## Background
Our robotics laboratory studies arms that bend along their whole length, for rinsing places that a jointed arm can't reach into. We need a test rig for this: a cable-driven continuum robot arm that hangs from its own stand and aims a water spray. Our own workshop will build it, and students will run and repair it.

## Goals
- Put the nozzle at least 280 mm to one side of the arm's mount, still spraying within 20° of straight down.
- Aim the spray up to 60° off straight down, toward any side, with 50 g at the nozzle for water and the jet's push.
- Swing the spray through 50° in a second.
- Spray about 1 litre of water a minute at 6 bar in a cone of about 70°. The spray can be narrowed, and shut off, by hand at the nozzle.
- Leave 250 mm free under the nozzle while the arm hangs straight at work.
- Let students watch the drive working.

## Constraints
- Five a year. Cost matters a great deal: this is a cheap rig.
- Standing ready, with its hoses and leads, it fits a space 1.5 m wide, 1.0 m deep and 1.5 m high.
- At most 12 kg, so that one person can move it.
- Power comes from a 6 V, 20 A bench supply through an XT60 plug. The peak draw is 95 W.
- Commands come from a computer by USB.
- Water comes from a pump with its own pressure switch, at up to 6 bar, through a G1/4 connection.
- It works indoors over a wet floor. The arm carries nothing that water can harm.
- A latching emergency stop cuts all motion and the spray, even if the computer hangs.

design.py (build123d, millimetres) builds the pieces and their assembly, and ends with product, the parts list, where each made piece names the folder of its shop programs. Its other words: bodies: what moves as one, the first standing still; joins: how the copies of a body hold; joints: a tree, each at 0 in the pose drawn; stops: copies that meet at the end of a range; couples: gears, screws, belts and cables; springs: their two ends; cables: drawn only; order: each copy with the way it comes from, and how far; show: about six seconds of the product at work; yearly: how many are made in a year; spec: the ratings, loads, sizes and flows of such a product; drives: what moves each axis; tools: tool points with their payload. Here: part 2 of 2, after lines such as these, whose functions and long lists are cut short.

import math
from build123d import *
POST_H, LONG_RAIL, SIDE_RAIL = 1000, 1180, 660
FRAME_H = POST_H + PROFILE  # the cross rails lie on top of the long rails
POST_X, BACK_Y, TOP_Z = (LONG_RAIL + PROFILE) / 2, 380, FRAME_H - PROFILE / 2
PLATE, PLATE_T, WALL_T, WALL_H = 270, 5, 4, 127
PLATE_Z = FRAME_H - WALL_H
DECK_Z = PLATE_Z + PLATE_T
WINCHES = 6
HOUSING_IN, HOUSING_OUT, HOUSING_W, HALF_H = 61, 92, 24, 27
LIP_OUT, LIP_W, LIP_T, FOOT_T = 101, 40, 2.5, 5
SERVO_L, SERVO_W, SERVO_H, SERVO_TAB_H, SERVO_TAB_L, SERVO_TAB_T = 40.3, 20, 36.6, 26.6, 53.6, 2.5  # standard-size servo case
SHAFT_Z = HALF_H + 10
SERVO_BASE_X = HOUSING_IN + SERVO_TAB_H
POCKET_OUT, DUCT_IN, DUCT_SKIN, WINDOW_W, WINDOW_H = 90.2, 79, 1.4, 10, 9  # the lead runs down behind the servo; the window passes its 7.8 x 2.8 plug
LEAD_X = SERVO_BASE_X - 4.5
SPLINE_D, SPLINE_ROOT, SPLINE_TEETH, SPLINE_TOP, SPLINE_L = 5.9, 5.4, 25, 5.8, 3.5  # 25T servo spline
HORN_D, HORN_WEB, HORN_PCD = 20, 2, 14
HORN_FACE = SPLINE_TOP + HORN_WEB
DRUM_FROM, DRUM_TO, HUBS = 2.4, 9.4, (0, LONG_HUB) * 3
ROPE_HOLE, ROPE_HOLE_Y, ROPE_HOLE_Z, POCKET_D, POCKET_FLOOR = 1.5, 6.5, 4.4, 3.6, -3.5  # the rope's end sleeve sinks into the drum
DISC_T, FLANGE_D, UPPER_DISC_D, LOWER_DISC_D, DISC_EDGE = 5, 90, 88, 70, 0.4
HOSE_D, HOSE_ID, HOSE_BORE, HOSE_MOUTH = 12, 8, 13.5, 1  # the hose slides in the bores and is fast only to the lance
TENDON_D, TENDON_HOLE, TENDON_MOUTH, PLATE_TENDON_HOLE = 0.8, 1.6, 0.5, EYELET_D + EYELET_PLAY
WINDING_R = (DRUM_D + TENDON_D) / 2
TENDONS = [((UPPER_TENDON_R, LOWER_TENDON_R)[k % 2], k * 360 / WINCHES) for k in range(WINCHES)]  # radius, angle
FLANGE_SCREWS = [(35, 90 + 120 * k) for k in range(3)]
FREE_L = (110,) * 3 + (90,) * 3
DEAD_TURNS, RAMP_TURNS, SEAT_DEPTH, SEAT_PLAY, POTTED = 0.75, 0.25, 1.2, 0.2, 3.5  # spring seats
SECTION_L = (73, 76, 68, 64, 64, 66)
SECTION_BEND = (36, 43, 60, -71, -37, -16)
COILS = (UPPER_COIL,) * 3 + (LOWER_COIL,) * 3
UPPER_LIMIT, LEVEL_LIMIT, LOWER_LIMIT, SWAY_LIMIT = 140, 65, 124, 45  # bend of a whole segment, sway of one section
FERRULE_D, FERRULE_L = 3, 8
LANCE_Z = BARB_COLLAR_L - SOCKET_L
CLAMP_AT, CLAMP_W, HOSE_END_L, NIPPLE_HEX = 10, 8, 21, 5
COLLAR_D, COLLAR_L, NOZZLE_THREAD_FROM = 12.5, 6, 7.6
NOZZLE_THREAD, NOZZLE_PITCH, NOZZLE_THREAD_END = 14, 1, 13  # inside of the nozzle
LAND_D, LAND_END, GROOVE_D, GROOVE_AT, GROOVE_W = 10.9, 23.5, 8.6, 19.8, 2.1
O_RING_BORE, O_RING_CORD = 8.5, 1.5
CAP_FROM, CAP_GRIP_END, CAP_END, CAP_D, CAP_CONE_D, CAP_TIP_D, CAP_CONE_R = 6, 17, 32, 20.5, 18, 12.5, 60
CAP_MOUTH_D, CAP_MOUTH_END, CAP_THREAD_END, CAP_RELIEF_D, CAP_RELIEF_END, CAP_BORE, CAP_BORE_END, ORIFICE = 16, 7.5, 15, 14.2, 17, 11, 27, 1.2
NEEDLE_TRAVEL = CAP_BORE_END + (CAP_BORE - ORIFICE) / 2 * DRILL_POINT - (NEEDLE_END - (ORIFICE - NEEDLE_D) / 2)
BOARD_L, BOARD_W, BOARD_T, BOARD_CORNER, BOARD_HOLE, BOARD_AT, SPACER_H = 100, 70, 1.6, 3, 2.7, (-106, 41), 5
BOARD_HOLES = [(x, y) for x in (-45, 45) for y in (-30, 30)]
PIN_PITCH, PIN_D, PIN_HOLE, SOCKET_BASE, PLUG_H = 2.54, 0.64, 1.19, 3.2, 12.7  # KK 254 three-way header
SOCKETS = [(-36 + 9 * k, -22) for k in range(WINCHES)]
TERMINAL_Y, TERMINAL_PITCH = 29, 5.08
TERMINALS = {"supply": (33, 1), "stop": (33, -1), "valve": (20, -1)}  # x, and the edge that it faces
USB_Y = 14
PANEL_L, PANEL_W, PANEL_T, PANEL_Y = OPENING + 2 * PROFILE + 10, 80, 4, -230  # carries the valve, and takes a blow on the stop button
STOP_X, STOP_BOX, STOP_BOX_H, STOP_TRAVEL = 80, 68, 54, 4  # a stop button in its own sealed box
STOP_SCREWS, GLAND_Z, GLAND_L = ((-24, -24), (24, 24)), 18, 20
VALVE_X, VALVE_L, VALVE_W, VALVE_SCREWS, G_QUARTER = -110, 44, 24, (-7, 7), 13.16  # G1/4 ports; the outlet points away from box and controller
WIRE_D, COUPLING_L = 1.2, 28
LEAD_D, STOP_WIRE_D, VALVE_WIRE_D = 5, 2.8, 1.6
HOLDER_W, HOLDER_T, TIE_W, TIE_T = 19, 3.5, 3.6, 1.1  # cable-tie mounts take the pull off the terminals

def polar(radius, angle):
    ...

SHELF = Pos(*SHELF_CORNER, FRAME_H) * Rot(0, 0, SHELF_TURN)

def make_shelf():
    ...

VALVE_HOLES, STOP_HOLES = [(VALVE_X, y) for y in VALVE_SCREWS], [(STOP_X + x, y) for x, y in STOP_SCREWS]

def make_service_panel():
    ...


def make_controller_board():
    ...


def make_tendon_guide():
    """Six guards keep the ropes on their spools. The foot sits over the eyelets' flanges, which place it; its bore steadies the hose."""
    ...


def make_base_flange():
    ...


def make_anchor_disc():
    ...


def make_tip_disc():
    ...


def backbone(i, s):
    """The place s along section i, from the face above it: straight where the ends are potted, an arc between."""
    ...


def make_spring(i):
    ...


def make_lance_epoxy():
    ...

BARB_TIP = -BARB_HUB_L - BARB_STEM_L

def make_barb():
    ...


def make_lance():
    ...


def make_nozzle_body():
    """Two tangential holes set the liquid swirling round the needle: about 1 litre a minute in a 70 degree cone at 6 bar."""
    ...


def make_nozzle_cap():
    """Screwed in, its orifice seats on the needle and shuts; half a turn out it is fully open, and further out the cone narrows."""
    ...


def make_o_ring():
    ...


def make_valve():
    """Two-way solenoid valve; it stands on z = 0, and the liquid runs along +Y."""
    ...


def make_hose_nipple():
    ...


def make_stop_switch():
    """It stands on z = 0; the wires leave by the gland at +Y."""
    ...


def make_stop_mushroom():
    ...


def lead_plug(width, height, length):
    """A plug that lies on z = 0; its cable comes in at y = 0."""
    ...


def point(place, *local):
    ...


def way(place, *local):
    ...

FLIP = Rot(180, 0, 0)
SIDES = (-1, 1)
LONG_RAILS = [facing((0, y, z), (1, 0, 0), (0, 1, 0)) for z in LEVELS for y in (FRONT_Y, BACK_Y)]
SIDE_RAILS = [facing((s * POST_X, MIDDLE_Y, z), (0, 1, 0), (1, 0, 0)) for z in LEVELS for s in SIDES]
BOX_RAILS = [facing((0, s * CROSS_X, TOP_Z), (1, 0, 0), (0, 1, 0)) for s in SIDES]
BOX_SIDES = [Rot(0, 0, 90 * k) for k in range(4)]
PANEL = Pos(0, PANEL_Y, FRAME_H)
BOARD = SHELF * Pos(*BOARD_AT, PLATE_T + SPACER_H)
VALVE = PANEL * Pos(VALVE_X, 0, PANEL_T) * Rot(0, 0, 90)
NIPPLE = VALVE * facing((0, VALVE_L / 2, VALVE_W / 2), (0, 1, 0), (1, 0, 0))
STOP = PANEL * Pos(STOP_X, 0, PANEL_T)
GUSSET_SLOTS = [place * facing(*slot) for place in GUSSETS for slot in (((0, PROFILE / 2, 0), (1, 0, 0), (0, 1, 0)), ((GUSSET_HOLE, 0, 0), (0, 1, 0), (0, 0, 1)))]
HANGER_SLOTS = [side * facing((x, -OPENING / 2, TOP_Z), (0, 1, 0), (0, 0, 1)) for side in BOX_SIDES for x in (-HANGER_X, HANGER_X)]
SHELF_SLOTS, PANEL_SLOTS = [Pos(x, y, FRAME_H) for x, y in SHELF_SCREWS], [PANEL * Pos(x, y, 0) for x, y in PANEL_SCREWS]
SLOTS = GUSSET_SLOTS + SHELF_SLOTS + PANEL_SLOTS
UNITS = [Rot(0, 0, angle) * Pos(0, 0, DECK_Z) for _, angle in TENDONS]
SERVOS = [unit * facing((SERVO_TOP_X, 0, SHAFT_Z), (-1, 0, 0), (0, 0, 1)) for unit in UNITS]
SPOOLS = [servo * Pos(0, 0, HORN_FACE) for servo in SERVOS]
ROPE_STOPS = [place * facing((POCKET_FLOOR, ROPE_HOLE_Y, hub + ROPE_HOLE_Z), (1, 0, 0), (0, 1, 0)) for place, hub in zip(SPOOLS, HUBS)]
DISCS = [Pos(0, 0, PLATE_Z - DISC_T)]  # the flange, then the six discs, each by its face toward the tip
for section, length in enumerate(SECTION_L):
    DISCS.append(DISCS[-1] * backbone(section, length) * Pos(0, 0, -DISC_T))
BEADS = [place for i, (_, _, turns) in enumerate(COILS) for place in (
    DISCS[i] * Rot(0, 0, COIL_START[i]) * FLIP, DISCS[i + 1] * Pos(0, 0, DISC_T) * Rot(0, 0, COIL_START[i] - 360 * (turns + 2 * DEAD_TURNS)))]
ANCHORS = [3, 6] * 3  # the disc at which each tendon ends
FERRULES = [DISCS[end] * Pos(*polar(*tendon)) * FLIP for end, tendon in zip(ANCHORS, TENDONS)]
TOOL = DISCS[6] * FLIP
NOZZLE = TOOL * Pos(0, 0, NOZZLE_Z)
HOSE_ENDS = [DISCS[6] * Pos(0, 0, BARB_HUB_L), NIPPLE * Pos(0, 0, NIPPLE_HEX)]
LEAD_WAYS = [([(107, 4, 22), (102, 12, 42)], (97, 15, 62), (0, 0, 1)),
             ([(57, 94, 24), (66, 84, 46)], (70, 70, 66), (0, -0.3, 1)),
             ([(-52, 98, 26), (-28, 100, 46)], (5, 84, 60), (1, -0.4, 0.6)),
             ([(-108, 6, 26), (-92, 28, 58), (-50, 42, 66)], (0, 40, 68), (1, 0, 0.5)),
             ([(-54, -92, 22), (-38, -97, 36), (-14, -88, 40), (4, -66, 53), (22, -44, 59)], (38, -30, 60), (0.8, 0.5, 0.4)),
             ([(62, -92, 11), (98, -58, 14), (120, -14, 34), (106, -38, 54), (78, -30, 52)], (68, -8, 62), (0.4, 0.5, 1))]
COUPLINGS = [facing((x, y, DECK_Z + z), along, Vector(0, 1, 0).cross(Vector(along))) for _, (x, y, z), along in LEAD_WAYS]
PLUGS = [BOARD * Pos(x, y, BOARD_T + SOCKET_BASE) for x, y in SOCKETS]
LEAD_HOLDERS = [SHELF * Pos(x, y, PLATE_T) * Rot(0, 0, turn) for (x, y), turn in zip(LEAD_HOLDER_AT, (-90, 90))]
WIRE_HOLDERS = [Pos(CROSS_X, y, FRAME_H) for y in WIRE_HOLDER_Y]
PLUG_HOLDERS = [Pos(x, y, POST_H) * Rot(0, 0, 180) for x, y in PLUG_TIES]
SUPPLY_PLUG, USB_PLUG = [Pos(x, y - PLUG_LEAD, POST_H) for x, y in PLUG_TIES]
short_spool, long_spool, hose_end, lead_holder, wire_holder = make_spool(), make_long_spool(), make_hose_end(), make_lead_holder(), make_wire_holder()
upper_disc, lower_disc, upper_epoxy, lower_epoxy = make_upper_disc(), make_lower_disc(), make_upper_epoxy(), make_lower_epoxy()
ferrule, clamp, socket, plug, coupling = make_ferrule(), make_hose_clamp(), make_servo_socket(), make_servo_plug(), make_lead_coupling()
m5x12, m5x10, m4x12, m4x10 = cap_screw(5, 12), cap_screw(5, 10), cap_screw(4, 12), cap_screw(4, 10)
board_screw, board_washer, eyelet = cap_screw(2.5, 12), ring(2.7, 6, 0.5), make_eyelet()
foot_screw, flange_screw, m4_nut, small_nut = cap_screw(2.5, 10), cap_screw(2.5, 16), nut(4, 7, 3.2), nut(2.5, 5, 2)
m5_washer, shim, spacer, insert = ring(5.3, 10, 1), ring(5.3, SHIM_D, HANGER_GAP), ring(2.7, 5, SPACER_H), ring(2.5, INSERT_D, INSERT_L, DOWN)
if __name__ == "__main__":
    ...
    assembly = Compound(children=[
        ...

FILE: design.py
        *[Pos(*polar(*t), DECK_Z) * eyelet for t in TENDONS],  # Eyelet
        Pos(0, 0, DECK_Z) * make_tendon_guide(),  # Tendon guide-1
        DISCS[0] * make_base_flange(),  # Base flange-1
        *[DISCS[0] * Pos(*polar(*s)) * FLIP * flange_screw for s in FLANGE_SCREWS],  # Flange screw
        *[Pos(*polar(*s), DECK_Z) * FLIP * insert for s in FLANGE_SCREWS],  # Insert
        *[place * upper_disc for place in DISCS[1:3]],  # Upper disc
        DISCS[3] * make_anchor_disc(),  # Anchor disc-1
        *[place * lower_disc for place in DISCS[4:6]],  # Lower disc
        DISCS[6] * make_tip_disc(),  # Tip disc-1
        DISCS[0] * make_spring(0),  # Spring A-1
        DISCS[1] * make_spring(1),  # Spring B-1
        DISCS[2] * make_spring(2),  # Spring C-1
        DISCS[3] * make_spring(3),  # Spring D-1
        DISCS[4] * make_spring(4),  # Spring E-1
        DISCS[5] * make_spring(5),  # Spring F-1
        *[place * upper_epoxy for place in BEADS[:6]],  # Upper epoxy
        *[place * lower_epoxy for place in BEADS[6:]],  # Lower epoxy
        *[place * ferrule for place in FERRULES],  # Ferrule
        TOOL * make_barb(),  # Barb-1
        TOOL * Pos(0, 0, LANCE_Z) * make_lance(),  # Lance-1
        TOOL * make_lance_epoxy(),  # Lance epoxy-1
        NOZZLE * make_nozzle_body(),  # Nozzle body-1
        NOZZLE * Pos(0, 0, GROOVE_AT + GROOVE_W / 2) * make_o_ring(),  # O-ring-1
        NOZZLE * make_nozzle_cap(),  # Nozzle cap-1
        *[place * hose_end for place in HOSE_ENDS],  # Hose end
        HOSE_ENDS[0] * Pos(0, 0, CLAMP_AT) * clamp,  # Hose clamp-1
        HOSE_ENDS[1] * Pos(0, 0, CLAMP_AT) * FLIP * clamp,  # Hose clamp-2
        SHELF * make_shelf(),  # Shelf-1
        BOARD * make_controller_board(),  # Controller board-1
        *[BOARD * Pos(x, y, -SPACER_H) * spacer for x, y in BOARD_HOLES],  # Spacer
        *[BOARD * Pos(x, y, BOARD_T) * board_washer for x, y in BOARD_HOLES],  # Board washer
        *[BOARD * Pos(x, y, BOARD_T + 0.5) * board_screw for x, y in BOARD_HOLES],  # Board screw
        *[BOARD * Pos(x, y, BOARD_T) * socket for x, y in SOCKETS],  # Servo socket
        *[place * plug for place in PLUGS],  # Servo plug
        *[place * coupling for place in COUPLINGS],  # Lead coupling
        PANEL * make_service_panel(),  # Service panel-1
        *[place * Pos(0, 0, PANEL_T) * m5_washer for place in PANEL_SLOTS],  # Panel washer
        VALVE * make_valve(),  # Valve-1
        NIPPLE * make_hose_nipple(),  # Hose nipple-1
        *[PANEL * Pos(x, y, 0) * FLIP * m4x10 for x, y in VALVE_HOLES],  # Valve screw
        STOP * make_stop_switch(),  # Stop switch-1
        STOP * Pos(0, 0, STOP_BOX_H) * make_stop_mushroom(),  # Stop mushroom-1
        *[PANEL * Pos(x, y, 0) * FLIP * m4x10 for x, y in STOP_HOLES],  # Stop screw
        *[place * lead_holder for place in LEAD_HOLDERS + PLUG_HOLDERS],  # Lead holder
        *[place * wire_holder for place in WIRE_HOLDERS],  # Wire holder
        SUPPLY_PLUG * lead_plug(16, 8, 16),  # Supply plug-1
        USB_PLUG * lead_plug(16, 8, 28),  # USB plug-1
    ])


# ---------------------------------------------------------------- product
def copies(name, first, last=None):
    """Name-first to Name-last, or Name-1 to Name-first."""
    return [f"{name}-{k}" for k in (range(first, last + 1) if last else range(1, first + 1))]


def share(name, k, each):
    """The copies that belong to the k-th unit."""
    return copies(name, k * each + 1, (k + 1) * each)


def made(name, material, finish, **more):
    return {name: {"folder": name.lower().replace(" ", "_"), "material": material, "finish": finish, **more}}


def thread(male, d, pitch, start, end):
    return {"male": male, "d": d, "pitch": pitch, "from": list(start), "to": list(end)}


DISC_NAMES = ["Base flange-1", "Upper disc-1", "Upper disc-2", "Anchor disc-1", "Lower disc-1", "Lower disc-2", "Tip disc-1"]
SPRING_NAMES = [f"Spring {letter}-1" for letter in "ABCDEF"]
BEAD_NAMES = copies("Upper epoxy", 6) + copies("Lower epoxy", 6)
HOUSINGS = [(f"{colour} housing base-{k // 2 + 1}", f"{colour} housing cap-{k // 2 + 1}") for k, colour in enumerate(("Lime", "Orange") * 3)]
SPOOL_NAMES = [f"{name}-{k // 2 + 1}" for k, name in enumerate(("Spool", "Long spool") * 3)]
SPOOL_SCREWS = [share(f"{name} screw", k // 2, 2) for k, name in enumerate(("Spool", "Long spool") * 3)]
DISC_BODIES = ["frame"] + [f"disc {i}" for i in range(1, 7)]
SPRING_BODIES = [f"spring {i}" for i in range(1, 7)]
MIDDLES = [DISCS[i] * backbone(i, length / 2) for i, length in enumerate(SECTION_L)]
SERVO = "multi-turn winch servo, standard case, 6 V 2.5 A, 2 N m, 6 turns, steel gears, two ball bearings, potentiometer"
STOP_BUTTON = "emergency stop button in a box with gland, IP65, latching, contact normally closed, 20 A"
BLACK, BRIGHT, HOSE_FINISH = "blackened steel", "stainless steel", "#c8441e plastic"

pieces = {
    **{k: v for name in ("Post", "Long rail", "Side rail", "Cross rail", "Box rail") for k, v in made(name, "aluminium 6063-T6", "aluminium").items()},
    # Plate and shelf are acrylic left in its tan masking paper
    **made("Base plate", "acrylic", "#b88a55 plastic"), **made("Shelf", "acrylic", "#a87848 plastic"), **made("Service panel", "aluminium 5052-H32", "aluminium"),
    **made("Wall", "acrylic", "clear"), **made("Bracket", "stainless steel 304", BRIGHT),
    **{f"{colour} housing {half}": {"folder": f"housing_{half}", "material": "PETG", "finish": f"{shade} plastic"}
       for colour, shade in (("Lime", "#bcd85a"), ("Orange", "#e8902a")) for half in ("base", "cap")},
    **made("Spool", "PETG", "black plastic"), **made("Long spool", "PETG", "black plastic"),
    **made("Tendon guide", "PETG", "black plastic"), **made("Base flange", "PLA", "#e07830 plastic"),
    **{k: v for name in ("Upper disc", "Anchor disc", "Lower disc", "Tip disc") for k, v in made(name, "PLA", "#58b848 plastic").items()},
    **made("Barb", "stainless steel 304", BRIGHT), **made("Lance", "stainless steel 304", BRIGHT),
    **made("Nozzle body", "brass C360", "brass", threads=[thread(True, NOZZLE_THREAD, NOZZLE_PITCH, (0, 0, NOZZLE_THREAD_FROM), (0, 0, NOZZLE_THREAD_END))]),
    **made("Nozzle cap", "brass C360", "brass", threads=[thread(False, NOZZLE_THREAD, NOZZLE_PITCH, (0, 0, CAP_MOUTH_END), (0, 0, CAP_THREAD_END))]),
    **made("Controller board", "FR4", "green plastic"),
    **{name[:-2]: {"bought": f"compression spring {wire} x {mean + wire:g} x {FREE_L[i]}, stainless, closed ends, {turns:g} free turns, for section {i + 1}",
                   "material": "spring steel", "finish": BRIGHT, "flexible": True} for i, (name, (mean, wire, turns)) in enumerate(zip(SPRING_NAMES, COILS))},
    "Upper epoxy": {"bought": "filled epoxy resin, 2 g", "material": "epoxy resin", "finish": "#858b92 plastic", "grams": 2},
    "Lower epoxy": {"bought": "filled epoxy resin, 1.5 g", "material": "epoxy resin", "finish": "#858b92 plastic", "grams": 1.5},
    "Lance epoxy": {"bought": "filled epoxy resin, 1.7 g", "material": "epoxy resin", "finish": "#9a9a9a plastic", "grams": 1.7},
    "Servo case": {"bought": SERVO, "finish": "black plastic", "grams": 57},
    "Servo output": {"bought": SERVO, "material": "steel", "finish": "steel", "grams": 3, "threads": [thread(False, 3, 0.5, (0, 0, SPLINE_TOP), (0, 0, SPLINE_TOP - 6))]},
    "Horn": {"bought": "disc horn 25T, 20 mm", "material": "aluminium", "finish": "aluminium", "grams": 3,
             "threads": [thread(False, 3, 0.5, (*polar(HORN_PCD / 2, a), HORN_FACE), (*polar(HORN_PCD / 2, a), HORN_FACE - 3)) for a in range(0, 360, 90)]},
    **{name: {"bought": "tinned copper crimp stop sleeve for 0.8 mm wire rope", "material": "copper", "finish": "steel", "grams": 0.5} for name in ("Ferrule", "Rope stop")},
    "Eyelet": {"bought": "flanged wire-guide eyelet 1.6 x 4, polished alumina", "material": "ceramic", "finish": "white plastic", "grams": 0.3},
    "Hanger shim": {"bought": "nylon shim washer 5.3 x 10, 1 to 3 thick, picked to the gap", "material": "PA6", "finish": "black plastic", "grams": 0.13},
    "Hose end": {"bought": "braided soft PVC hose 12 x 8, 75 Shore A, 8 bar", "material": "TPE", "finish": HOSE_FINISH, "grams": 1.6},
    "Hose clamp": {"bought": "worm-drive hose clamp 8-12 with wing key", "material": BRIGHT, "finish": BRIGHT, "grams": 3.5},
    "Gusset": {"bought": "corner bracket 20 x 28 for slot 6 profile", "material": "aluminium", "finish": "aluminium", "grams": 11},
    "Slot nut": {"bought": "hammer nut M5 for slot 6", "material": "steel", "finish": "zinc steel", "grams": 1.3, "threads": [thread(False, 5, 0.8, (0, 0, -0.6), (0, 0, -5))]},
    "Valve": {"bought": "solenoid valve 2/2 normally closed, G1/4, 6 bar, 6 V 5 W", "material": "brass", "finish": "brass", "grams": 190,
              "threads": [*[thread(False, G_QUARTER, 1.337, (0, s * VALVE_L / 2, VALVE_W / 2), (0, s * (VALVE_L / 2 - 12), VALVE_W / 2)) for s in SIDES],
                          *[thread(False, 4, 0.7, (x, 0, 0), (x, 0, 7)) for x in VALVE_SCREWS]]},
    "Hose nipple": {"bought": "hose nipple G1/4 x 8 with sealing face", "material": "brass", "finish": "brass", "grams": 22, "threads": [thread(True, G_QUARTER, 1.337, (0, 0, 0), (0, 0, -9))]},
    "Stop switch": {"bought": STOP_BUTTON, "finish": "yellow plastic", "grams": 130, "threads": [thread(False, 4, 0.7, (x, y, 0), (x, y, 8)) for x, y in STOP_SCREWS]},
    "Stop mushroom": {"bought": STOP_BUTTON, "finish": "red plastic", "grams": 10},
    "Spacer": {"bought": "nylon spacer 2.7 x 5 x 5", "material": "PA6", "finish": "white plastic", "grams": 0.2},
    "Servo socket": {"bought": "KK 254 header, 3 pins, 4 A", "finish": "white plastic", "grams": 0.4},
    "Servo plug": {"bought": "KK 254 crimp plug, 3 ways, 4 A", "finish": "white plastic", "grams": 0.6},
    "Lead coupling": {"bought": "servo plug and socket, 3 ways, 3 A", "finish": "black plastic", "grams": 1.5},
    "Lead holder": {"bought": "self-adhesive tie mount 19 x 19, with tie round one lead", "material": "PA6", "finish": "white plastic", "grams": 1.2},
    "Wire holder": {"bought": "self-adhesive tie mount 19 x 19, with tie round four wires", "material": "PA6", "finish": "white plastic", "grams": 1.2},
    "Supply plug": {"bought": "XT60 plug, 30 A", "finish": "yellow plastic", "grams": 4},
    "USB plug": {"bought": "USB A plug", "finish": "white plastic", "grams": 6},
    "O-ring": {"bought": f"ORING {O_RING_BORE}x{O_RING_CORD}", "material": "rubber NBR"},
    "Insert": {"bought": "INSERT M2.5x4"},
    **{name: {"bought": size, "finish": finish} for name, size, finish in (
        ("Rail screw", "ISO7380 M5x12", BLACK), ("Slot screw", "ISO4762 M5x10", BLACK), ("Hanger screw", "ISO4762 M5x12", BLACK), ("Wall washer", "ISO7089 M5", BRIGHT),
        ("Plate screw", "ISO4762 M4x12", BLACK), ("Wall screw", "ISO4762 M4x10", BRIGHT), ("Bracket nut", "ISO4032 M4", BRIGHT),
        ("Lip screw", "ISO7045 M2.5x8", BLACK), ("Lip nut", "ISO4032 M2.5", BLACK), ("Foot screw", "ISO4762 M2.5x10", BLACK),
        ("Tab screw", "TAPPING 2.9x9.5", BLACK), ("Horn screw", "ISO4762 M3x6", BLACK), ("Spool screw", "ISO4762 M3x16", BLACK),
        ("Long spool screw", "ISO4762 M3x20", BLACK), ("Flange screw", "ISO4762 M2.5x16", BRIGHT),
        ("Board screw", "ISO4762 M2.5x12", BLACK), ("Board washer", "ISO7089 M2.5", BRIGHT),
        ("Panel washer", "ISO7089 M5", BRIGHT), ("Valve screw", "ISO4762 M4x10", BRIGHT), ("Stop screw", "ISO4762 M4x10", BRIGHT))},
}

bodies = {
    "frame": ["Base plate-1"],
    **{SPRING_BODIES[i]: [SPRING_NAMES[i]] for i in range(6)},
    **{DISC_BODIES[i]: [DISC_NAMES[i], *BEAD_NAMES[2 * i - 1:2 * i + 1], *[f"Ferrule-{k + 1}" for k in range(WINCHES) if ANCHORS[k] == i]] for i in range(1, 7)},
    **{f"winch {k + 1}": [*[f"{name}-{k + 1}" for name in ("Servo output", "Horn", "Horn screw", "Rope stop")], SPOOL_NAMES[k], *SPOOL_SCREWS[k]]
       for k in range(WINCHES)},
    "nozzle cap": ["Nozzle cap-1"], "stop button": ["Stop mushroom-1"],
}
bodies["disc 6"] += ["Barb-1", "Lance-1", "Lance epoxy-1", "Nozzle body-1", "O-ring-1", "Hose end-1", "Hose clamp-1"]

# A segment bends 140 degrees either way (the lower one 124) and sways 135; the controller keeps the sum of the two within that, and the arm off box and frame.
# It takes the upper segment past LEVEL_LIMIT only with the lower one bent back, as in the S: held out straight, the weight would roll the arm out of its plane.
# Bent toward the gap between two ropes, a segment needs twice the thrust and shortens: the upper sections to about 50 mm at the end of their range.
# Lifting the full payload that way, the lower segment closes its coils at 75 to 100 degrees; it has its whole range in the S, or toward a rope.
# The tendons set only the sum of a segment's three angles; weight, springs and hose share it out
SEGMENTS = (("upper", (0, 1, 2), 2, UPPER_LIMIT), ("lower", (3, 4, 5), 3, LOWER_LIMIT))
LOWERED = round(SECTION_BEND[2] * (LEVEL_LIMIT / sum(SECTION_BEND[:3]) - 1))  # where the upper bend stands at LEVEL_LIMIT
joints, couples, drives = [], [], []
for segment, sections, lead, limit in SEGMENTS:
    whole = sum(SECTION_BEND[i] for i in sections)
    for i in sections:
        bend, tail = SECTION_BEND[i], "" if i == lead else f" {i + 1}"
        pivot = point(DISCS[i], 0, 0, -POTTED - (SECTION_L[i] - 2 * POTTED) / math.radians(bend) * math.tan(math.radians(bend / 2)))
        reach = abs(bend * limit / whole)
        joints += [{"name": f"{segment} bend{tail}", "type": "hinge", "on": DISC_BODIES[i], "moves": SPRING_BODIES[i], "at": pivot, "axis": [0, -1, 0],
                    "range": [round(-reach - bend, 1), round(reach - bend, 1)], "flexes": SPRING_NAMES[i],
                    **({"after": {"upper bend": LOWERED}} if (segment, i) == ("lower", lead) else {})},
                   {"name": f"{segment} sway{tail}", "type": "hinge", "on": SPRING_BODIES[i], "moves": DISC_BODIES[i + 1], "at": pivot,
                    "axis": way(MIDDLES[i], 1, 0, 0), "range": [-SWAY_LIMIT, SWAY_LIMIT], "flexes": SPRING_NAMES[i]}]
        if i != lead:
            couples += [{"follows": f"{segment} bend{tail}", "drive": f"{segment} bend", "ratio": bend / SECTION_BEND[lead], "cable": True},
                        {"follows": f"{segment} sway{tail}", "drive": f"{segment} sway", "ratio": 1, "cable": True}]

# Rope wound in = hole radius x angle, for both axes of each segment that the rope passes: a winch's couples add up.
# What a segment's three ropes are wound in together sets its length, so they cannot fight each other, and the springs take up what chords are shorter than arcs.
# Against weight, payload, springs, hose and friction a winch pulls 48 N at most: 0.5 N m. The drums are overhung, as on any winch servo.
STALL, RATED, SERVO_SPEED, ROPE_FRICTION = 2.0, 0.7, 300, 0.2  # N m, N m, degrees a second; coated rope in printed eyes
LEAD_IN = math.degrees(math.asin(WINDING_R / SHAFT_Z))
ARRIVES = [math.exp(-ROPE_FRICTION * math.radians(LEAD_IN + sum(map(abs, SECTION_BEND[:i])) + abs(bend) / 2)) for i, bend in enumerate(SECTION_BEND)]
for k, (radius, angle) in enumerate(TENDONS):
    x, y = polar(radius, angle)
    ratios = {f"{segment} {axis}": lever / WINDING_R for segment, sections, lead, _ in SEGMENTS[:k % 2 + 1]
              for axis, lever in (("bend", x * sum(SECTION_BEND[i] for i in sections) / SECTION_BEND[lead]), ("sway", y * len(sections))) if abs(lever) > 1}
    segment, sections, _, _ = SEGMENTS[k % 2]
    axis = "bend" if abs(y) < 1 else "sway"
    ratio, efficiency = abs(ratios[f"{segment} {axis}"]), sum(ARRIVES[i] for i in sections) / len(sections)
    joints.append({"name": f"winch {k + 1}", "type": "hinge", "on": "frame", "moves": f"winch {k + 1}", "at": SERVOS[k].position, "axis": way(UNITS[k], 1, 0, 0)})
    couples += [{"follows": f"winch {k + 1}", "drive": name, "ratio": value, "cable": True} for name, value in ratios.items()]
    drives.append({"joint": f"{segment} {axis}", "by": [f"Servo case-{k + 1}", f"Servo output-{k + 1}"], "rated": round(RATED * ratio * efficiency, 1),
                   "peak": round(STALL * ratio * efficiency, 1), "speed": round(SERVO_SPEED / ratio), "brake": False,
                   **({"with": f"{segment} bend" if axis == "sway" else "upper bend"} if k else {})})
SHUT = round(-360 * NEEDLE_TRAVEL / NOZZLE_PITCH)
joints += [{"name": "spray", "type": "screw", "on": "disc 6", "moves": "nozzle cap", "at": NOZZLE.position, "axis": way(NOZZLE, 0, 0, 1), "pitch": NOZZLE_PITCH,
            "range": [SHUT, 6 * 360], "comes_out": True, "holds_by": ["O-ring-1", "Nozzle cap-1"]},
           {"name": "stop", "type": "slide", "on": "frame", "moves": "stop button", "at": STOP.position, "axis": [0, 0, -1], "range": [0, STOP_TRAVEL],
            "holds_by": ["Stop switch-1", "Stop mushroom-1"]}]


def tendon(k):
    """From its stop round the drum, through the eyelet and the discs to its ferrule; on the outside of a bend it lies on the coils."""
    x, y = polar(*TENDONS[k])  # 7 x 7 stainless rope, nylon-coated so that it doesn't saw the eyes, and bared in the crimps
    winch, down = f"winch {k + 1}", way(ROPE_STOPS[k], 0, 0, -1)
    through = [[winch, point(ROPE_STOPS[k], 0, 0, FERRULE_L), down], [winch, point(ROPE_STOPS[k], 0, 0, -2), down]]
    for angle in range(180, 360 * (3 + k % 2) + 1, 90):
        on_drum = SPOOLS[k] * Rot(0, 0, angle) * Pos(WINDING_R, 0, HUBS[k] + ROPE_HOLE_Z + TENDON_D * (angle - 180) / 360)
        through.append([winch, on_drum.position, way(on_drum, 0, 1, 0)])
    leaves, eye = point(on_drum * Pos(-WINDING_R, 0, 0), *polar(WINDING_R, 90 + LEAD_IN)), Vector(x, y, DECK_Z)
    through += [["frame", leaves, (eye - leaves).normalized()], ["frame", eye + (leaves - eye) * 0.1, (eye - leaves).normalized()],
                ["frame", (x, y, DECK_Z - 2), (0, 0, -1)], ["frame", (x, y, PLATE_Z - DISC_T / 2), (0, 0, -1)]]
    for i in range(ANCHORS[k]):
        start, end = point(DISCS[i], x, y, 0), point(DISCS[i + 1], x, y, DISC_T)
        off = (start + end) / 2 - MIDDLES[i].position
        clear = (COILS[i][0] + COILS[i][1]) / 2 + TENDON_D + 1
        middle = MIDDLES[i].position + off * max(1, clear / off.length)
        first, last = (middle - start).normalized(), (end - middle).normalized()
        through += [[DISC_BODIES[i], start + first * 3, first], [SPRING_BODIES[i], middle, way(MIDDLES[i], 0, 0, -1)], [DISC_BODIES[i + 1], end - last * 3, last],
                    [DISC_BODIES[i + 1], point(DISCS[i + 1], x, y, DISC_T / 2), way(DISCS[i + 1], 0, 0, -1)]]
    through.append([DISC_BODIES[ANCHORS[k]], point(FERRULES[k], 0, 0, FERRULE_L), way(FERRULES[k], 0, 0, 1)])
    return {"d": TENDON_D, "finish": "steel", "through": through}


def laid(points):
    """Places and directions of a cable on the frame; a pair (place, direction) fixes the direction."""
    places = [Vector(p[0] if isinstance(p, list) else p) for p in points]
    return [["frame", at, Vector(p[1]).normalized() if isinstance(p, list) else ((at - places[k - 1]).normalized() + (places[k + 1] - at).normalized()).normalized()]
            for k, (p, at) in enumerate(zip(points, places))]


def cores(points, across, finishes, d, pin_step):
    """Wires side by side along one way. They twist on the last stretch, so that the first ends on pin 1; pin_step leads from one pin to the next."""
    through, across, sides = laid(points), Vector(across), []
    for _, _, along in through:
        across = (across - along * across.dot(along)).normalized()
        sides.append(across * d)
    twist = sides[-1].get_signed_angle(pin_step, through[-1][2])
    sides[-2:] = sides[-2].rotate(Axis((0, 0, 0), through[-2][2]), twist / 2), pin_step
    return [{"d": d, "finish": finish, "through": [[body, at + side * (n - (len(finishes) - 1) / 2), along] for (body, at, along), side in zip(through, sides)]}
            for n, finish in enumerate(finishes)]

def servo_leads(k):
    """Signal, supply and ground: over the servo, down the duct, out of the window to the coupling, and on to the controller."""
    unit, coupling, plug = UNITS[k], COUPLINGS[k], PLUGS[k]
    duct, top, up, out = (SERVO_BASE_X + POCKET_OUT) / 2, HALF_H + SERVO_L / 2, Vector(0, 0, 1), way(UNITS[k], 1, 0, 0)
    colours = ("#e8902a plastic", "#c0281e plastic", "#5a3420 plastic")
    jumpers = (("white", "green", "yellow", "blue", "grey", "orange")[k] + " plastic", "red plastic", "black plastic")
    lead = [[point(unit, LEAD_X, -4, top), up], [point(unit, (LEAD_X + duct) / 2, -1, top + 4.2), way(unit, 1, 1, 0)], [point(unit, duct, 2, top), -up],
            [point(unit, duct, 0, FOOT_T + WINDOW_H - 2), -up], [point(unit, HOUSING_OUT + 1.5, 0, FOOT_T + 2.4), out], [point(unit, LIP_OUT, 0, FOOT_T + 3.5), out + up * 0.4],
            *[(x, y, DECK_Z + z) for x, y, z in LEAD_WAYS[k][0]], [coupling.position, way(coupling, 0, 0, 1)]]
    extension = [[point(coupling, 0, 0, COUPLING_L), way(coupling, 0, 0, 1)], (62 + 5 * k, 70, FRAME_H + 8), (55 + 6 * k, 170, FRAME_H + 62),
                 [point(plug, 0, -18, 42), way(plug, 0, 1, -0.5)], [point(plug, 0, 0, PLUG_H), -up]]
    return [*cores(lead, way(unit, 0, 1, 0), colours, WIRE_D, way(coupling, WIRE_D, 0, 0)),
            *cores(extension, way(coupling, 1, 0, 0), jumpers, WIRE_D, way(plug, PIN_PITCH, 0, 0))]


def terminal(name, out=0):
    """The mouth of a screw terminal on the controller, and the way into it."""
    x, edge = TERMINALS[name]
    return [point(BOARD, x, edge * (TERMINAL_Y + out), BOARD_T + 4), way(BOARD, 0, -edge, 0)]


def tied(place, height, x=0):
    """The way through a cable tie."""
    return [[point(place, x, s * HOLDER_W / 2, HOLDER_T + height / 2), way(place, 0, 1, 0)] for s in SIDES]


hose = {"d": HOSE_D, "finish": HOSE_FINISH, "through": [
    *laid([[point(HOSE_ENDS[1], 0, 0, HOSE_END_L), way(NIPPLE, 0, 0, 1)], (-235, -220, FRAME_H + 50), (-265, -190, FRAME_H + 135), (-200, -155, FRAME_H + 200),
           (-105, -125, FRAME_H + 170), (-52, -90, FRAME_H + 85), (-29, -56, FRAME_H + 22), (-17, -25, FRAME_H - 18),
           [(0, 0, DECK_Z + 20), (0, 0, -1)], [(0, 0, PLATE_Z - DISC_T), (0, 0, -1)]]),
    *[[DISC_BODIES[i], point(DISCS[i], 0, 0, DISC_T / 2), way(DISCS[i], 0, 0, -1)] for i in range(1, 6)],
    ["disc 6", point(HOSE_ENDS[0], 0, 0, HOSE_END_L), way(TOOL, 0, 0, 1)]]}
ABOVE, TERMINAL_STEP = FRAME_H + PLATE_T, way(BOARD, TERMINAL_PITCH, 0, 0)
SUPPLY_END = terminal("supply", 32)

# Supply: 6 V 20 A from a bench unit, by the white lead (2 x 1.5 mm2) and its XT60 plug, to J1 and the 10 A fuse F1, which the unit can blow.
#   Its red core goes to J1.1 (plus, nearest the board's corner), its black one to J1.2 (ground).
#   Behind F1, the P-channel MOSFET Q2 (30 A, 5 milliohm, fully on at 4.5 V) keeps a reversed supply off both rails.
#   Logic rail, 5 V 60 mA: resettable fuse F9 (0.2 A) and regulator U1, for the Arduino Nano A1. The white USB lead brings the commands; D3 keeps it from feeding the servos.
#   Drive rail, 6 V, 4 A at work, 7 A with all at their rating and 16 A for a moment as all start: from Q2 through J2 and the stop button (1.5 mm2).
#   Pressing the button cuts all servos and lets the valve shut; the springs keep the ropes taut as the arm sinks. A1 reads the rail on A6.
# Winch servos 1 to 6 (0.9 A rated, 2.5 A stalled; motor, driver and potentiometer inside): A0 to A5, sockets J3 to J8, leads of 3 x AWG 22.
#   In couplings and sockets, pin 1 is the signal (the servo's orange wire), pin 2 the supply (red) and pin 3 ground (brown, then black).
#   Their resettable fuses F2 to F7 hold 1.1 A and trip from 2.2 A: they pass a start, and cut a stalled servo off in seconds.
# Valve (0.8 A): resettable fuse F8 (1.1 A), Q1 from D2 with flyback diode D1, terminal J9. The pump has its own pressure switch and joins at the valve's G1/4 inlet.
cables = [
    *[tendon(k) for k in range(WINCHES)], hose, *[wire for k in range(WINCHES) for wire in servo_leads(k)],
    *cores([[point(STOP, 0, STOP_BOX / 2 + GLAND_L, GLAND_Z), (0, 1, 0)], [point(STOP, 50, 100, 12), (1, 1, 0)],
            *[at for place in WIRE_HOLDERS for at in tied(place, STOP_WIRE_D, VALVE_WIRE_D)], terminal("stop", 14), terminal("stop", 4)],
           (1, 0, 0), ["red plastic"] * 2, STOP_WIRE_D, TERMINAL_STEP),
    *cores([[point(VALVE, 11, 0, 40), (0, 1, 0)], point(PANEL, -50, 72, 14), point(PANEL, 50, 82, 10), point(PANEL, 122, 114, 9),
            *[at for place in WIRE_HOLDERS for at in tied(place, STOP_WIRE_D, -STOP_WIRE_D)],
            terminal("valve", 14), terminal("valve", 4)], (1, 0, 0), ["red plastic", "black plastic"], VALVE_WIRE_D, TERMINAL_STEP),
    *cores([SUPPLY_END, terminal("supply", 4)], way(BOARD, -1, 0, 0), ["red plastic", "black plastic"], 2.1, -TERMINAL_STEP),  # J1 faces the other edge, so its pins count the other way
    {"d": LEAD_D, "finish": "white plastic", "through": laid([
        [SUPPLY_END[0], -SUPPLY_END[1]], *tied(LEAD_HOLDERS[0], LEAD_D), (135, 447, ABOVE + 4), (180, 435, 1022), (222, 408, 1008), (271, 405, 989), (354, 405, 952), (479, 405, 978),
        (545, 403, POST_H + 2), (588, BACK_Y - 2, POST_H + 9), *tied(PLUG_HOLDERS[0], LEAD_D), [point(SUPPLY_PLUG, 0, 0, 4), (0, -1, 0)]])},
    {"d": LEAD_D, "finish": "white plastic", "through": laid([
        [point(BOARD, -BOARD_L / 2, USB_Y, 8), way(BOARD, -1, 0, 0)], *tied(LEAD_HOLDERS[1], LEAD_D), (-70, 238, ABOVE + 6), (-175, 275, ABOVE + 4), (-395, 280, 936), (-466, 240, 914), (-562, 180, 874), (-666, 120, 866),
        (-670, 10, 950), (-625, -60, POST_H + 6), *tied(PLUG_HOLDERS[1], LEAD_D), [point(USB_PLUG, 0, 0, 4), (0, -1, 0)]])},
]


def put(names, toward=None, travel=None, **more):
    return {"put": [names] if isinstance(names, str) else names, **({"from": toward, "travel": travel} if toward is not None else {}), **more}


def rail_with_screws(name, k, places, first_screw):
    """A rail with its two button screws started; their heads then slide into the slots."""
    return {"group": f"{name} {k + 1}", "steps": [put(f"{name}-{k + 1}"), *[
        put(f"Rail screw-{first_screw + 2 * k + n}", way(places[k], 0, 0, s), 15) for n, s in enumerate((1, -1))]]}


def slot_nuts(places):
    """Hammer nuts drop into the slot and take a quarter turn."""
    return [put(f"Slot nut-{n + 1}", way(p, 0, 0, 1), 8, turn={"at": p.position, "axis": way(p, 0, 0, 1), "angle": 90}) for n, p in enumerate(places)]


def winch_unit(k):
    inward, (base_name, cap_name) = way(UNITS[k], -1, 0, 0), HOUSINGS[k]
    nuts = share("Lip nut", k, 6)  # the servo's plug goes out through the window before the servo goes in; horn and spool screws take thread locker
    return {"group": f"winch unit {k + 1}", "steps": [
        put(base_name), put(share("Insert", k, 6), Z_DOWN, 6), put([f"Servo case-{k + 1}", f"Servo output-{k + 1}"], Z_UP, 30), put(cap_name, Z_UP, 30),
        put(share("Lip screw", k, 6), Z_UP, 35), *[put(nuts[n::2], path=[(0, 0, -5), way(UNITS[k], 0, s * (LIP_W / 2 + 1), 0)]) for n, s in enumerate(SIDES)],
        put(share("Tab screw", k, 4), inward, 25), put(f"Horn-{k + 1}", inward, 8), put(f"Horn screw-{k + 1}", inward, 10), put(SPOOL_NAMES[k], inward, 8),
        put(SPOOL_SCREWS[k], inward, 25)]}


def arm_section(i):
    """A spring, at its free length, potted on the disc at its tip end. The last disc first takes lance and hose, whose clamp is tightened and tried for leaks in the open."""
    up = -TOWARD_TIP[i + 1]
    lance = [put("@lance", -up, 35), put("Lance epoxy-1", in_place="poured"), put("Hose end-1", up, 25), put("Hose clamp-1", up, 20)] if i == 5 else []
    return {"group": f"section {i + 1}", "steps": [put(DISC_NAMES[i + 1]), *lance, put(SPRING_NAMES[i], up, 35 if lance else 10), put(BEAD_NAMES[2 * i + 1], in_place="poured")]}


Z_UP, Z_DOWN = (0, 0, 1), (0, 0, -1)
GUIDE_INSERTS = copies("Insert", 6 * WINCHES + 1, 6 * WINCHES + len(FLANGE_SCREWS))
TOWARD_TIP = [way(place, 0, 0, -1) for place in DISCS]
order = [
    *[rail_with_screws("Long rail", k, LONG_RAILS, 1) for k in range(4)],
    *[rail_with_screws("Side rail", k, SIDE_RAILS, 9) for k in range(4)],
    *[rail_with_screws("Box rail", k, BOX_RAILS, 17) for k in range(2)],
    put("@Long rail 1"), put(copies("Post", 2), Z_UP, 30), put(["@Side rail 1", "@Side rail 2"], Z_UP, POST_H + 10), put(copies("Post", 3, 4), Z_UP, 30),
    put("@Long rail 2", Z_UP, POST_H + 10), put(["@Side rail 3", "@Side rail 4"], Z_UP, 30), put(["@Long rail 3", "@Long rail 4"], Z_UP, 30),
    {"group": "bridge", "steps": [put("Cross rail-1"), put("@Box rail 1", (0, -1, 0), 180), put("@Box rail 2", (0, 1, 0), 260), put("Cross rail-2", (0, 1, 0), 480)]},
    put("@bridge", Z_UP, 30), *slot_nuts(SLOTS + HANGER_SLOTS), put(copies("Gusset", 4), Z_UP, 25),
    *[put(f"Slot screw-{n + 1}", way(p, 0, 0, 1), 25) for n, p in enumerate(GUSSET_SLOTS)],
    *[winch_unit(k) for k in range(WINCHES)],
    {"group": "lance", "steps": [  # both ends are soldered with tin-silver and rinsed before the O-ring goes on
        put("Lance-1"), put("Barb-1", -TOWARD_TIP[6], 10), put("Nozzle body-1", TOWARD_TIP[6], 10), put("O-ring-1", TOWARD_TIP[6], 14), put("Nozzle cap-1", TOWARD_TIP[6], 30)]},
    *[arm_section(i) for i in range(6)],
    {"group": "backbone", "steps": [  # stacked on the bench, tip up and unloaded, so that every bead is poured from above; three 1.5 mm rods through the inner eyes clock the discs
        put("@section 1"), *[step for i in range(1, 6) for step in (put(f"@section {i + 1}", TOWARD_TIP[i], 10), put(BEAD_NAMES[2 * i], in_place="poured"))]]},
    {"group": "guide", "steps": [put("Tendon guide-1"), put(GUIDE_INSERTS, Z_DOWN, 6)]},
    {"group": "drive box", "steps": [
        put("Base plate-1"), put(copies("Eyelet", 6), Z_UP, 8), put("@guide", Z_UP, 10), put("Base flange-1", Z_DOWN, 10), put(copies("Flange screw", 3), Z_DOWN, 25),
        *[step for k in range(WINCHES) for step in (put(f"@winch unit {k + 1}", way(UNITS[k], 1, 0, 0), 20), put(share("Foot screw", k, 6), Z_DOWN, 15))],
        put(copies("Bracket", 8), Z_UP, 10), put(copies("Plate screw", 24), Z_DOWN, 15), put(copies("Bracket nut", 24), Z_UP, 30),
        *[step for k, side in enumerate(BOX_SIDES) for step in (
            put(f"Wall-{k + 1}", way(side, 0, -1, 0), 10), put(share("Wall screw", k, 6), way(side, 0, -1, 0), 15),
            put(share("Bracket nut", k + 4, 6), path=[way(side, 0, 5, 0), (0, 0, WALL_H)]))],
        put("@backbone", Z_DOWN, 10), put(BEAD_NAMES[0], in_place="poured")]},  # with the box upside down on the bench
    put("@drive box", Z_DOWN, 30), put(copies("Hanger shim", 8), Z_UP, 20),
    *[put(share(name, k, 2), way(side, 0, 1, 0), 15) for k, side in enumerate(BOX_SIDES) for name in ("Wall washer", "Hanger screw")],
    # Each rope is threaded from above through spool, eyelet and discs with half a turn of the servo in hand, takes one turn on its drum, and is crimped with its segment's springs relaxed.
    # The upper ones come first, and a servo tester winds that segment up to its length: so the six turns of the lower winches cover their whole stroke.
    put(copies("Rope stop", 6), Z_UP, 25), put(copies("Ferrule", 6)[0::2], TOWARD_TIP[3], 5), put(copies("Ferrule", 6)[1::2], TOWARD_TIP[6], 10),
    {"group": "controller", "steps": [put("Controller board-1"), put(copies("Servo socket", 6), Z_UP, 8)]},
    put("Shelf-1", Z_UP, 10), put(copies("Slot screw", 9, 11), Z_UP, 15), put(copies("Spacer", 4), Z_UP, 10), put("@controller", Z_UP, 10),
    put(copies("Board washer", 4), Z_UP, 5), put(copies("Board screw", 4), Z_UP, 15),
    {"group": "service panel", "steps": [
        put("Service panel-1"), put("Valve-1", Z_UP, 10), put(copies("Valve screw", 2), Z_DOWN, 15), put("Hose nipple-1", way(NIPPLE, 0, 0, 1), 12),
        put(["Stop switch-1", "Stop mushroom-1"], Z_UP, 10), put(copies("Stop screw", 2), Z_DOWN, 15)]},
    put("@service panel", Z_UP, 45), put(copies("Panel washer", 4), Z_UP, 5), put(copies("Slot screw", 12, 15), Z_UP, 15),
    put("Hose end-2", way(NIPPLE, 0, 0, 1), 25), put("Hose clamp-2", way(NIPPLE, 0, 0, 1), 20), put(copies("Lead holder", 4) + copies("Wire holder", 2), Z_UP, 10),
    put(copies("Servo plug", 6), Z_UP, 15), put(copies("Lead coupling", 6), Z_UP, 80), put(["Supply plug-1", "USB plug-1"], Z_UP, 30),
]

product = {
    "name": "Cable-driven continuum spray arm",
    "yearly": 5,  # a laboratory builds a few
    "pieces": pieces,
    "bodies": bodies,
    "joins": [*[[name, DISC_NAMES[(n + 1) // 2], "glue"] for n, name in enumerate(BEAD_NAMES)],
              *[[SPRING_NAMES[i], DISC_NAMES[i + 1], "glue"] for i in range(6)],  # each spring is glued alike to the disc above it
              ["Barb-1", "Lance-1", "solder"], ["Nozzle body-1", "Lance-1", "solder"], ["Barb-1", "Tip disc-1", "glue"],
              ["Lance epoxy-1", "Tip disc-1", "glue"], ["Lance epoxy-1", "Lance-1", "glue"],
              ["Hose end-1", "Barb-1", "press"], ["Hose end-2", "Hose nipple-1", "press"], *[[f"Hose clamp-{k}", f"Hose end-{k}", "clamp"] for k in (1, 2)],
              *[[name, HOUSINGS[k][0], "press"] for k in range(WINCHES) for name in share("Insert", k, 6)],  # knurled, and melted in
              *[[name, "Tendon guide-1", "press"] for name in GUIDE_INSERTS],
              ["Lead holder-3", "Side rail-4", "glue"], ["Lead holder-4", "Side rail-3", "glue"],
              *[[name, "Shelf-1", "glue"] for name in copies("Lead holder", 2)],  # the shelf's paper is peeled off under them
              *[[name, "Cross rail-2", "glue"] for name in copies("Wire holder", 2)],
              *[[name, "Controller board-1", "solder"] for name in copies("Servo socket", 6)],
              *[[f"Servo plug-{k}", f"Servo socket-{k}", "press"] for k in range(1, 7)]],  # plugged in, and held by contacts and ramp
    "joints": joints,
    "stops": [{"joint": "spray", "at": SHUT, "between": ["Nozzle cap-1", "Nozzle body-1"]}],
    "couples": couples,
    "springs": [{"copy": SPRING_NAMES[i], "from": [DISC_BODIES[i], DISCS[i].position], "to": [DISC_BODIES[i + 1], point(DISCS[i + 1], 0, 0, DISC_T)]} for i in range(6)],
    "drives": drives,
    "tools": [{"on": "Nozzle cap-1", "at": point(NOZZLE, 0, 0, CAP_END), "payload_kg": 0.05}],  # besides the lance: the liquid in the hose and the jet's thrust
    "cables": cables,
    "order": order,
    "show": [{"move": {"upper bend": LOWERED, "lower bend": 22}, "seconds": 1.2},
             {"move": {"upper sway": -10, "lower sway": -23}, "seconds": 1.1},
             {"move": {"upper sway": 10, "lower sway": 23}, "seconds": 1.8},
             {"move": {"upper bend": -42, "lower bend": 45, "upper sway": 0, "lower sway": 0}, "seconds": 1.1},
             {"move": {"upper bend": 0, "lower bend": 0}, "seconds": 1.5}],
    "spec": {"grams": 9800,  # an estimate: frame 6.2 kg, drive box 2.2 kg, arm 0.4 kg, shelf and panel about 1 kg
             "volts": 6, "watts": 95,
             "mates": [["Valve-1", "G1/4"]],
             "loads": [{"in": "Lance-1", "bar": 6}],
             "flows": [{"of": "water", "bar": 6, "in": point(TOOL, 0, 0, BARB_TIP + 1), "out": point(NOZZLE, 0, 0, CAP_END - 0.6), "open": {"spray": 0}, "shut": {"spray": SHUT}, "bore": 1}]},
}
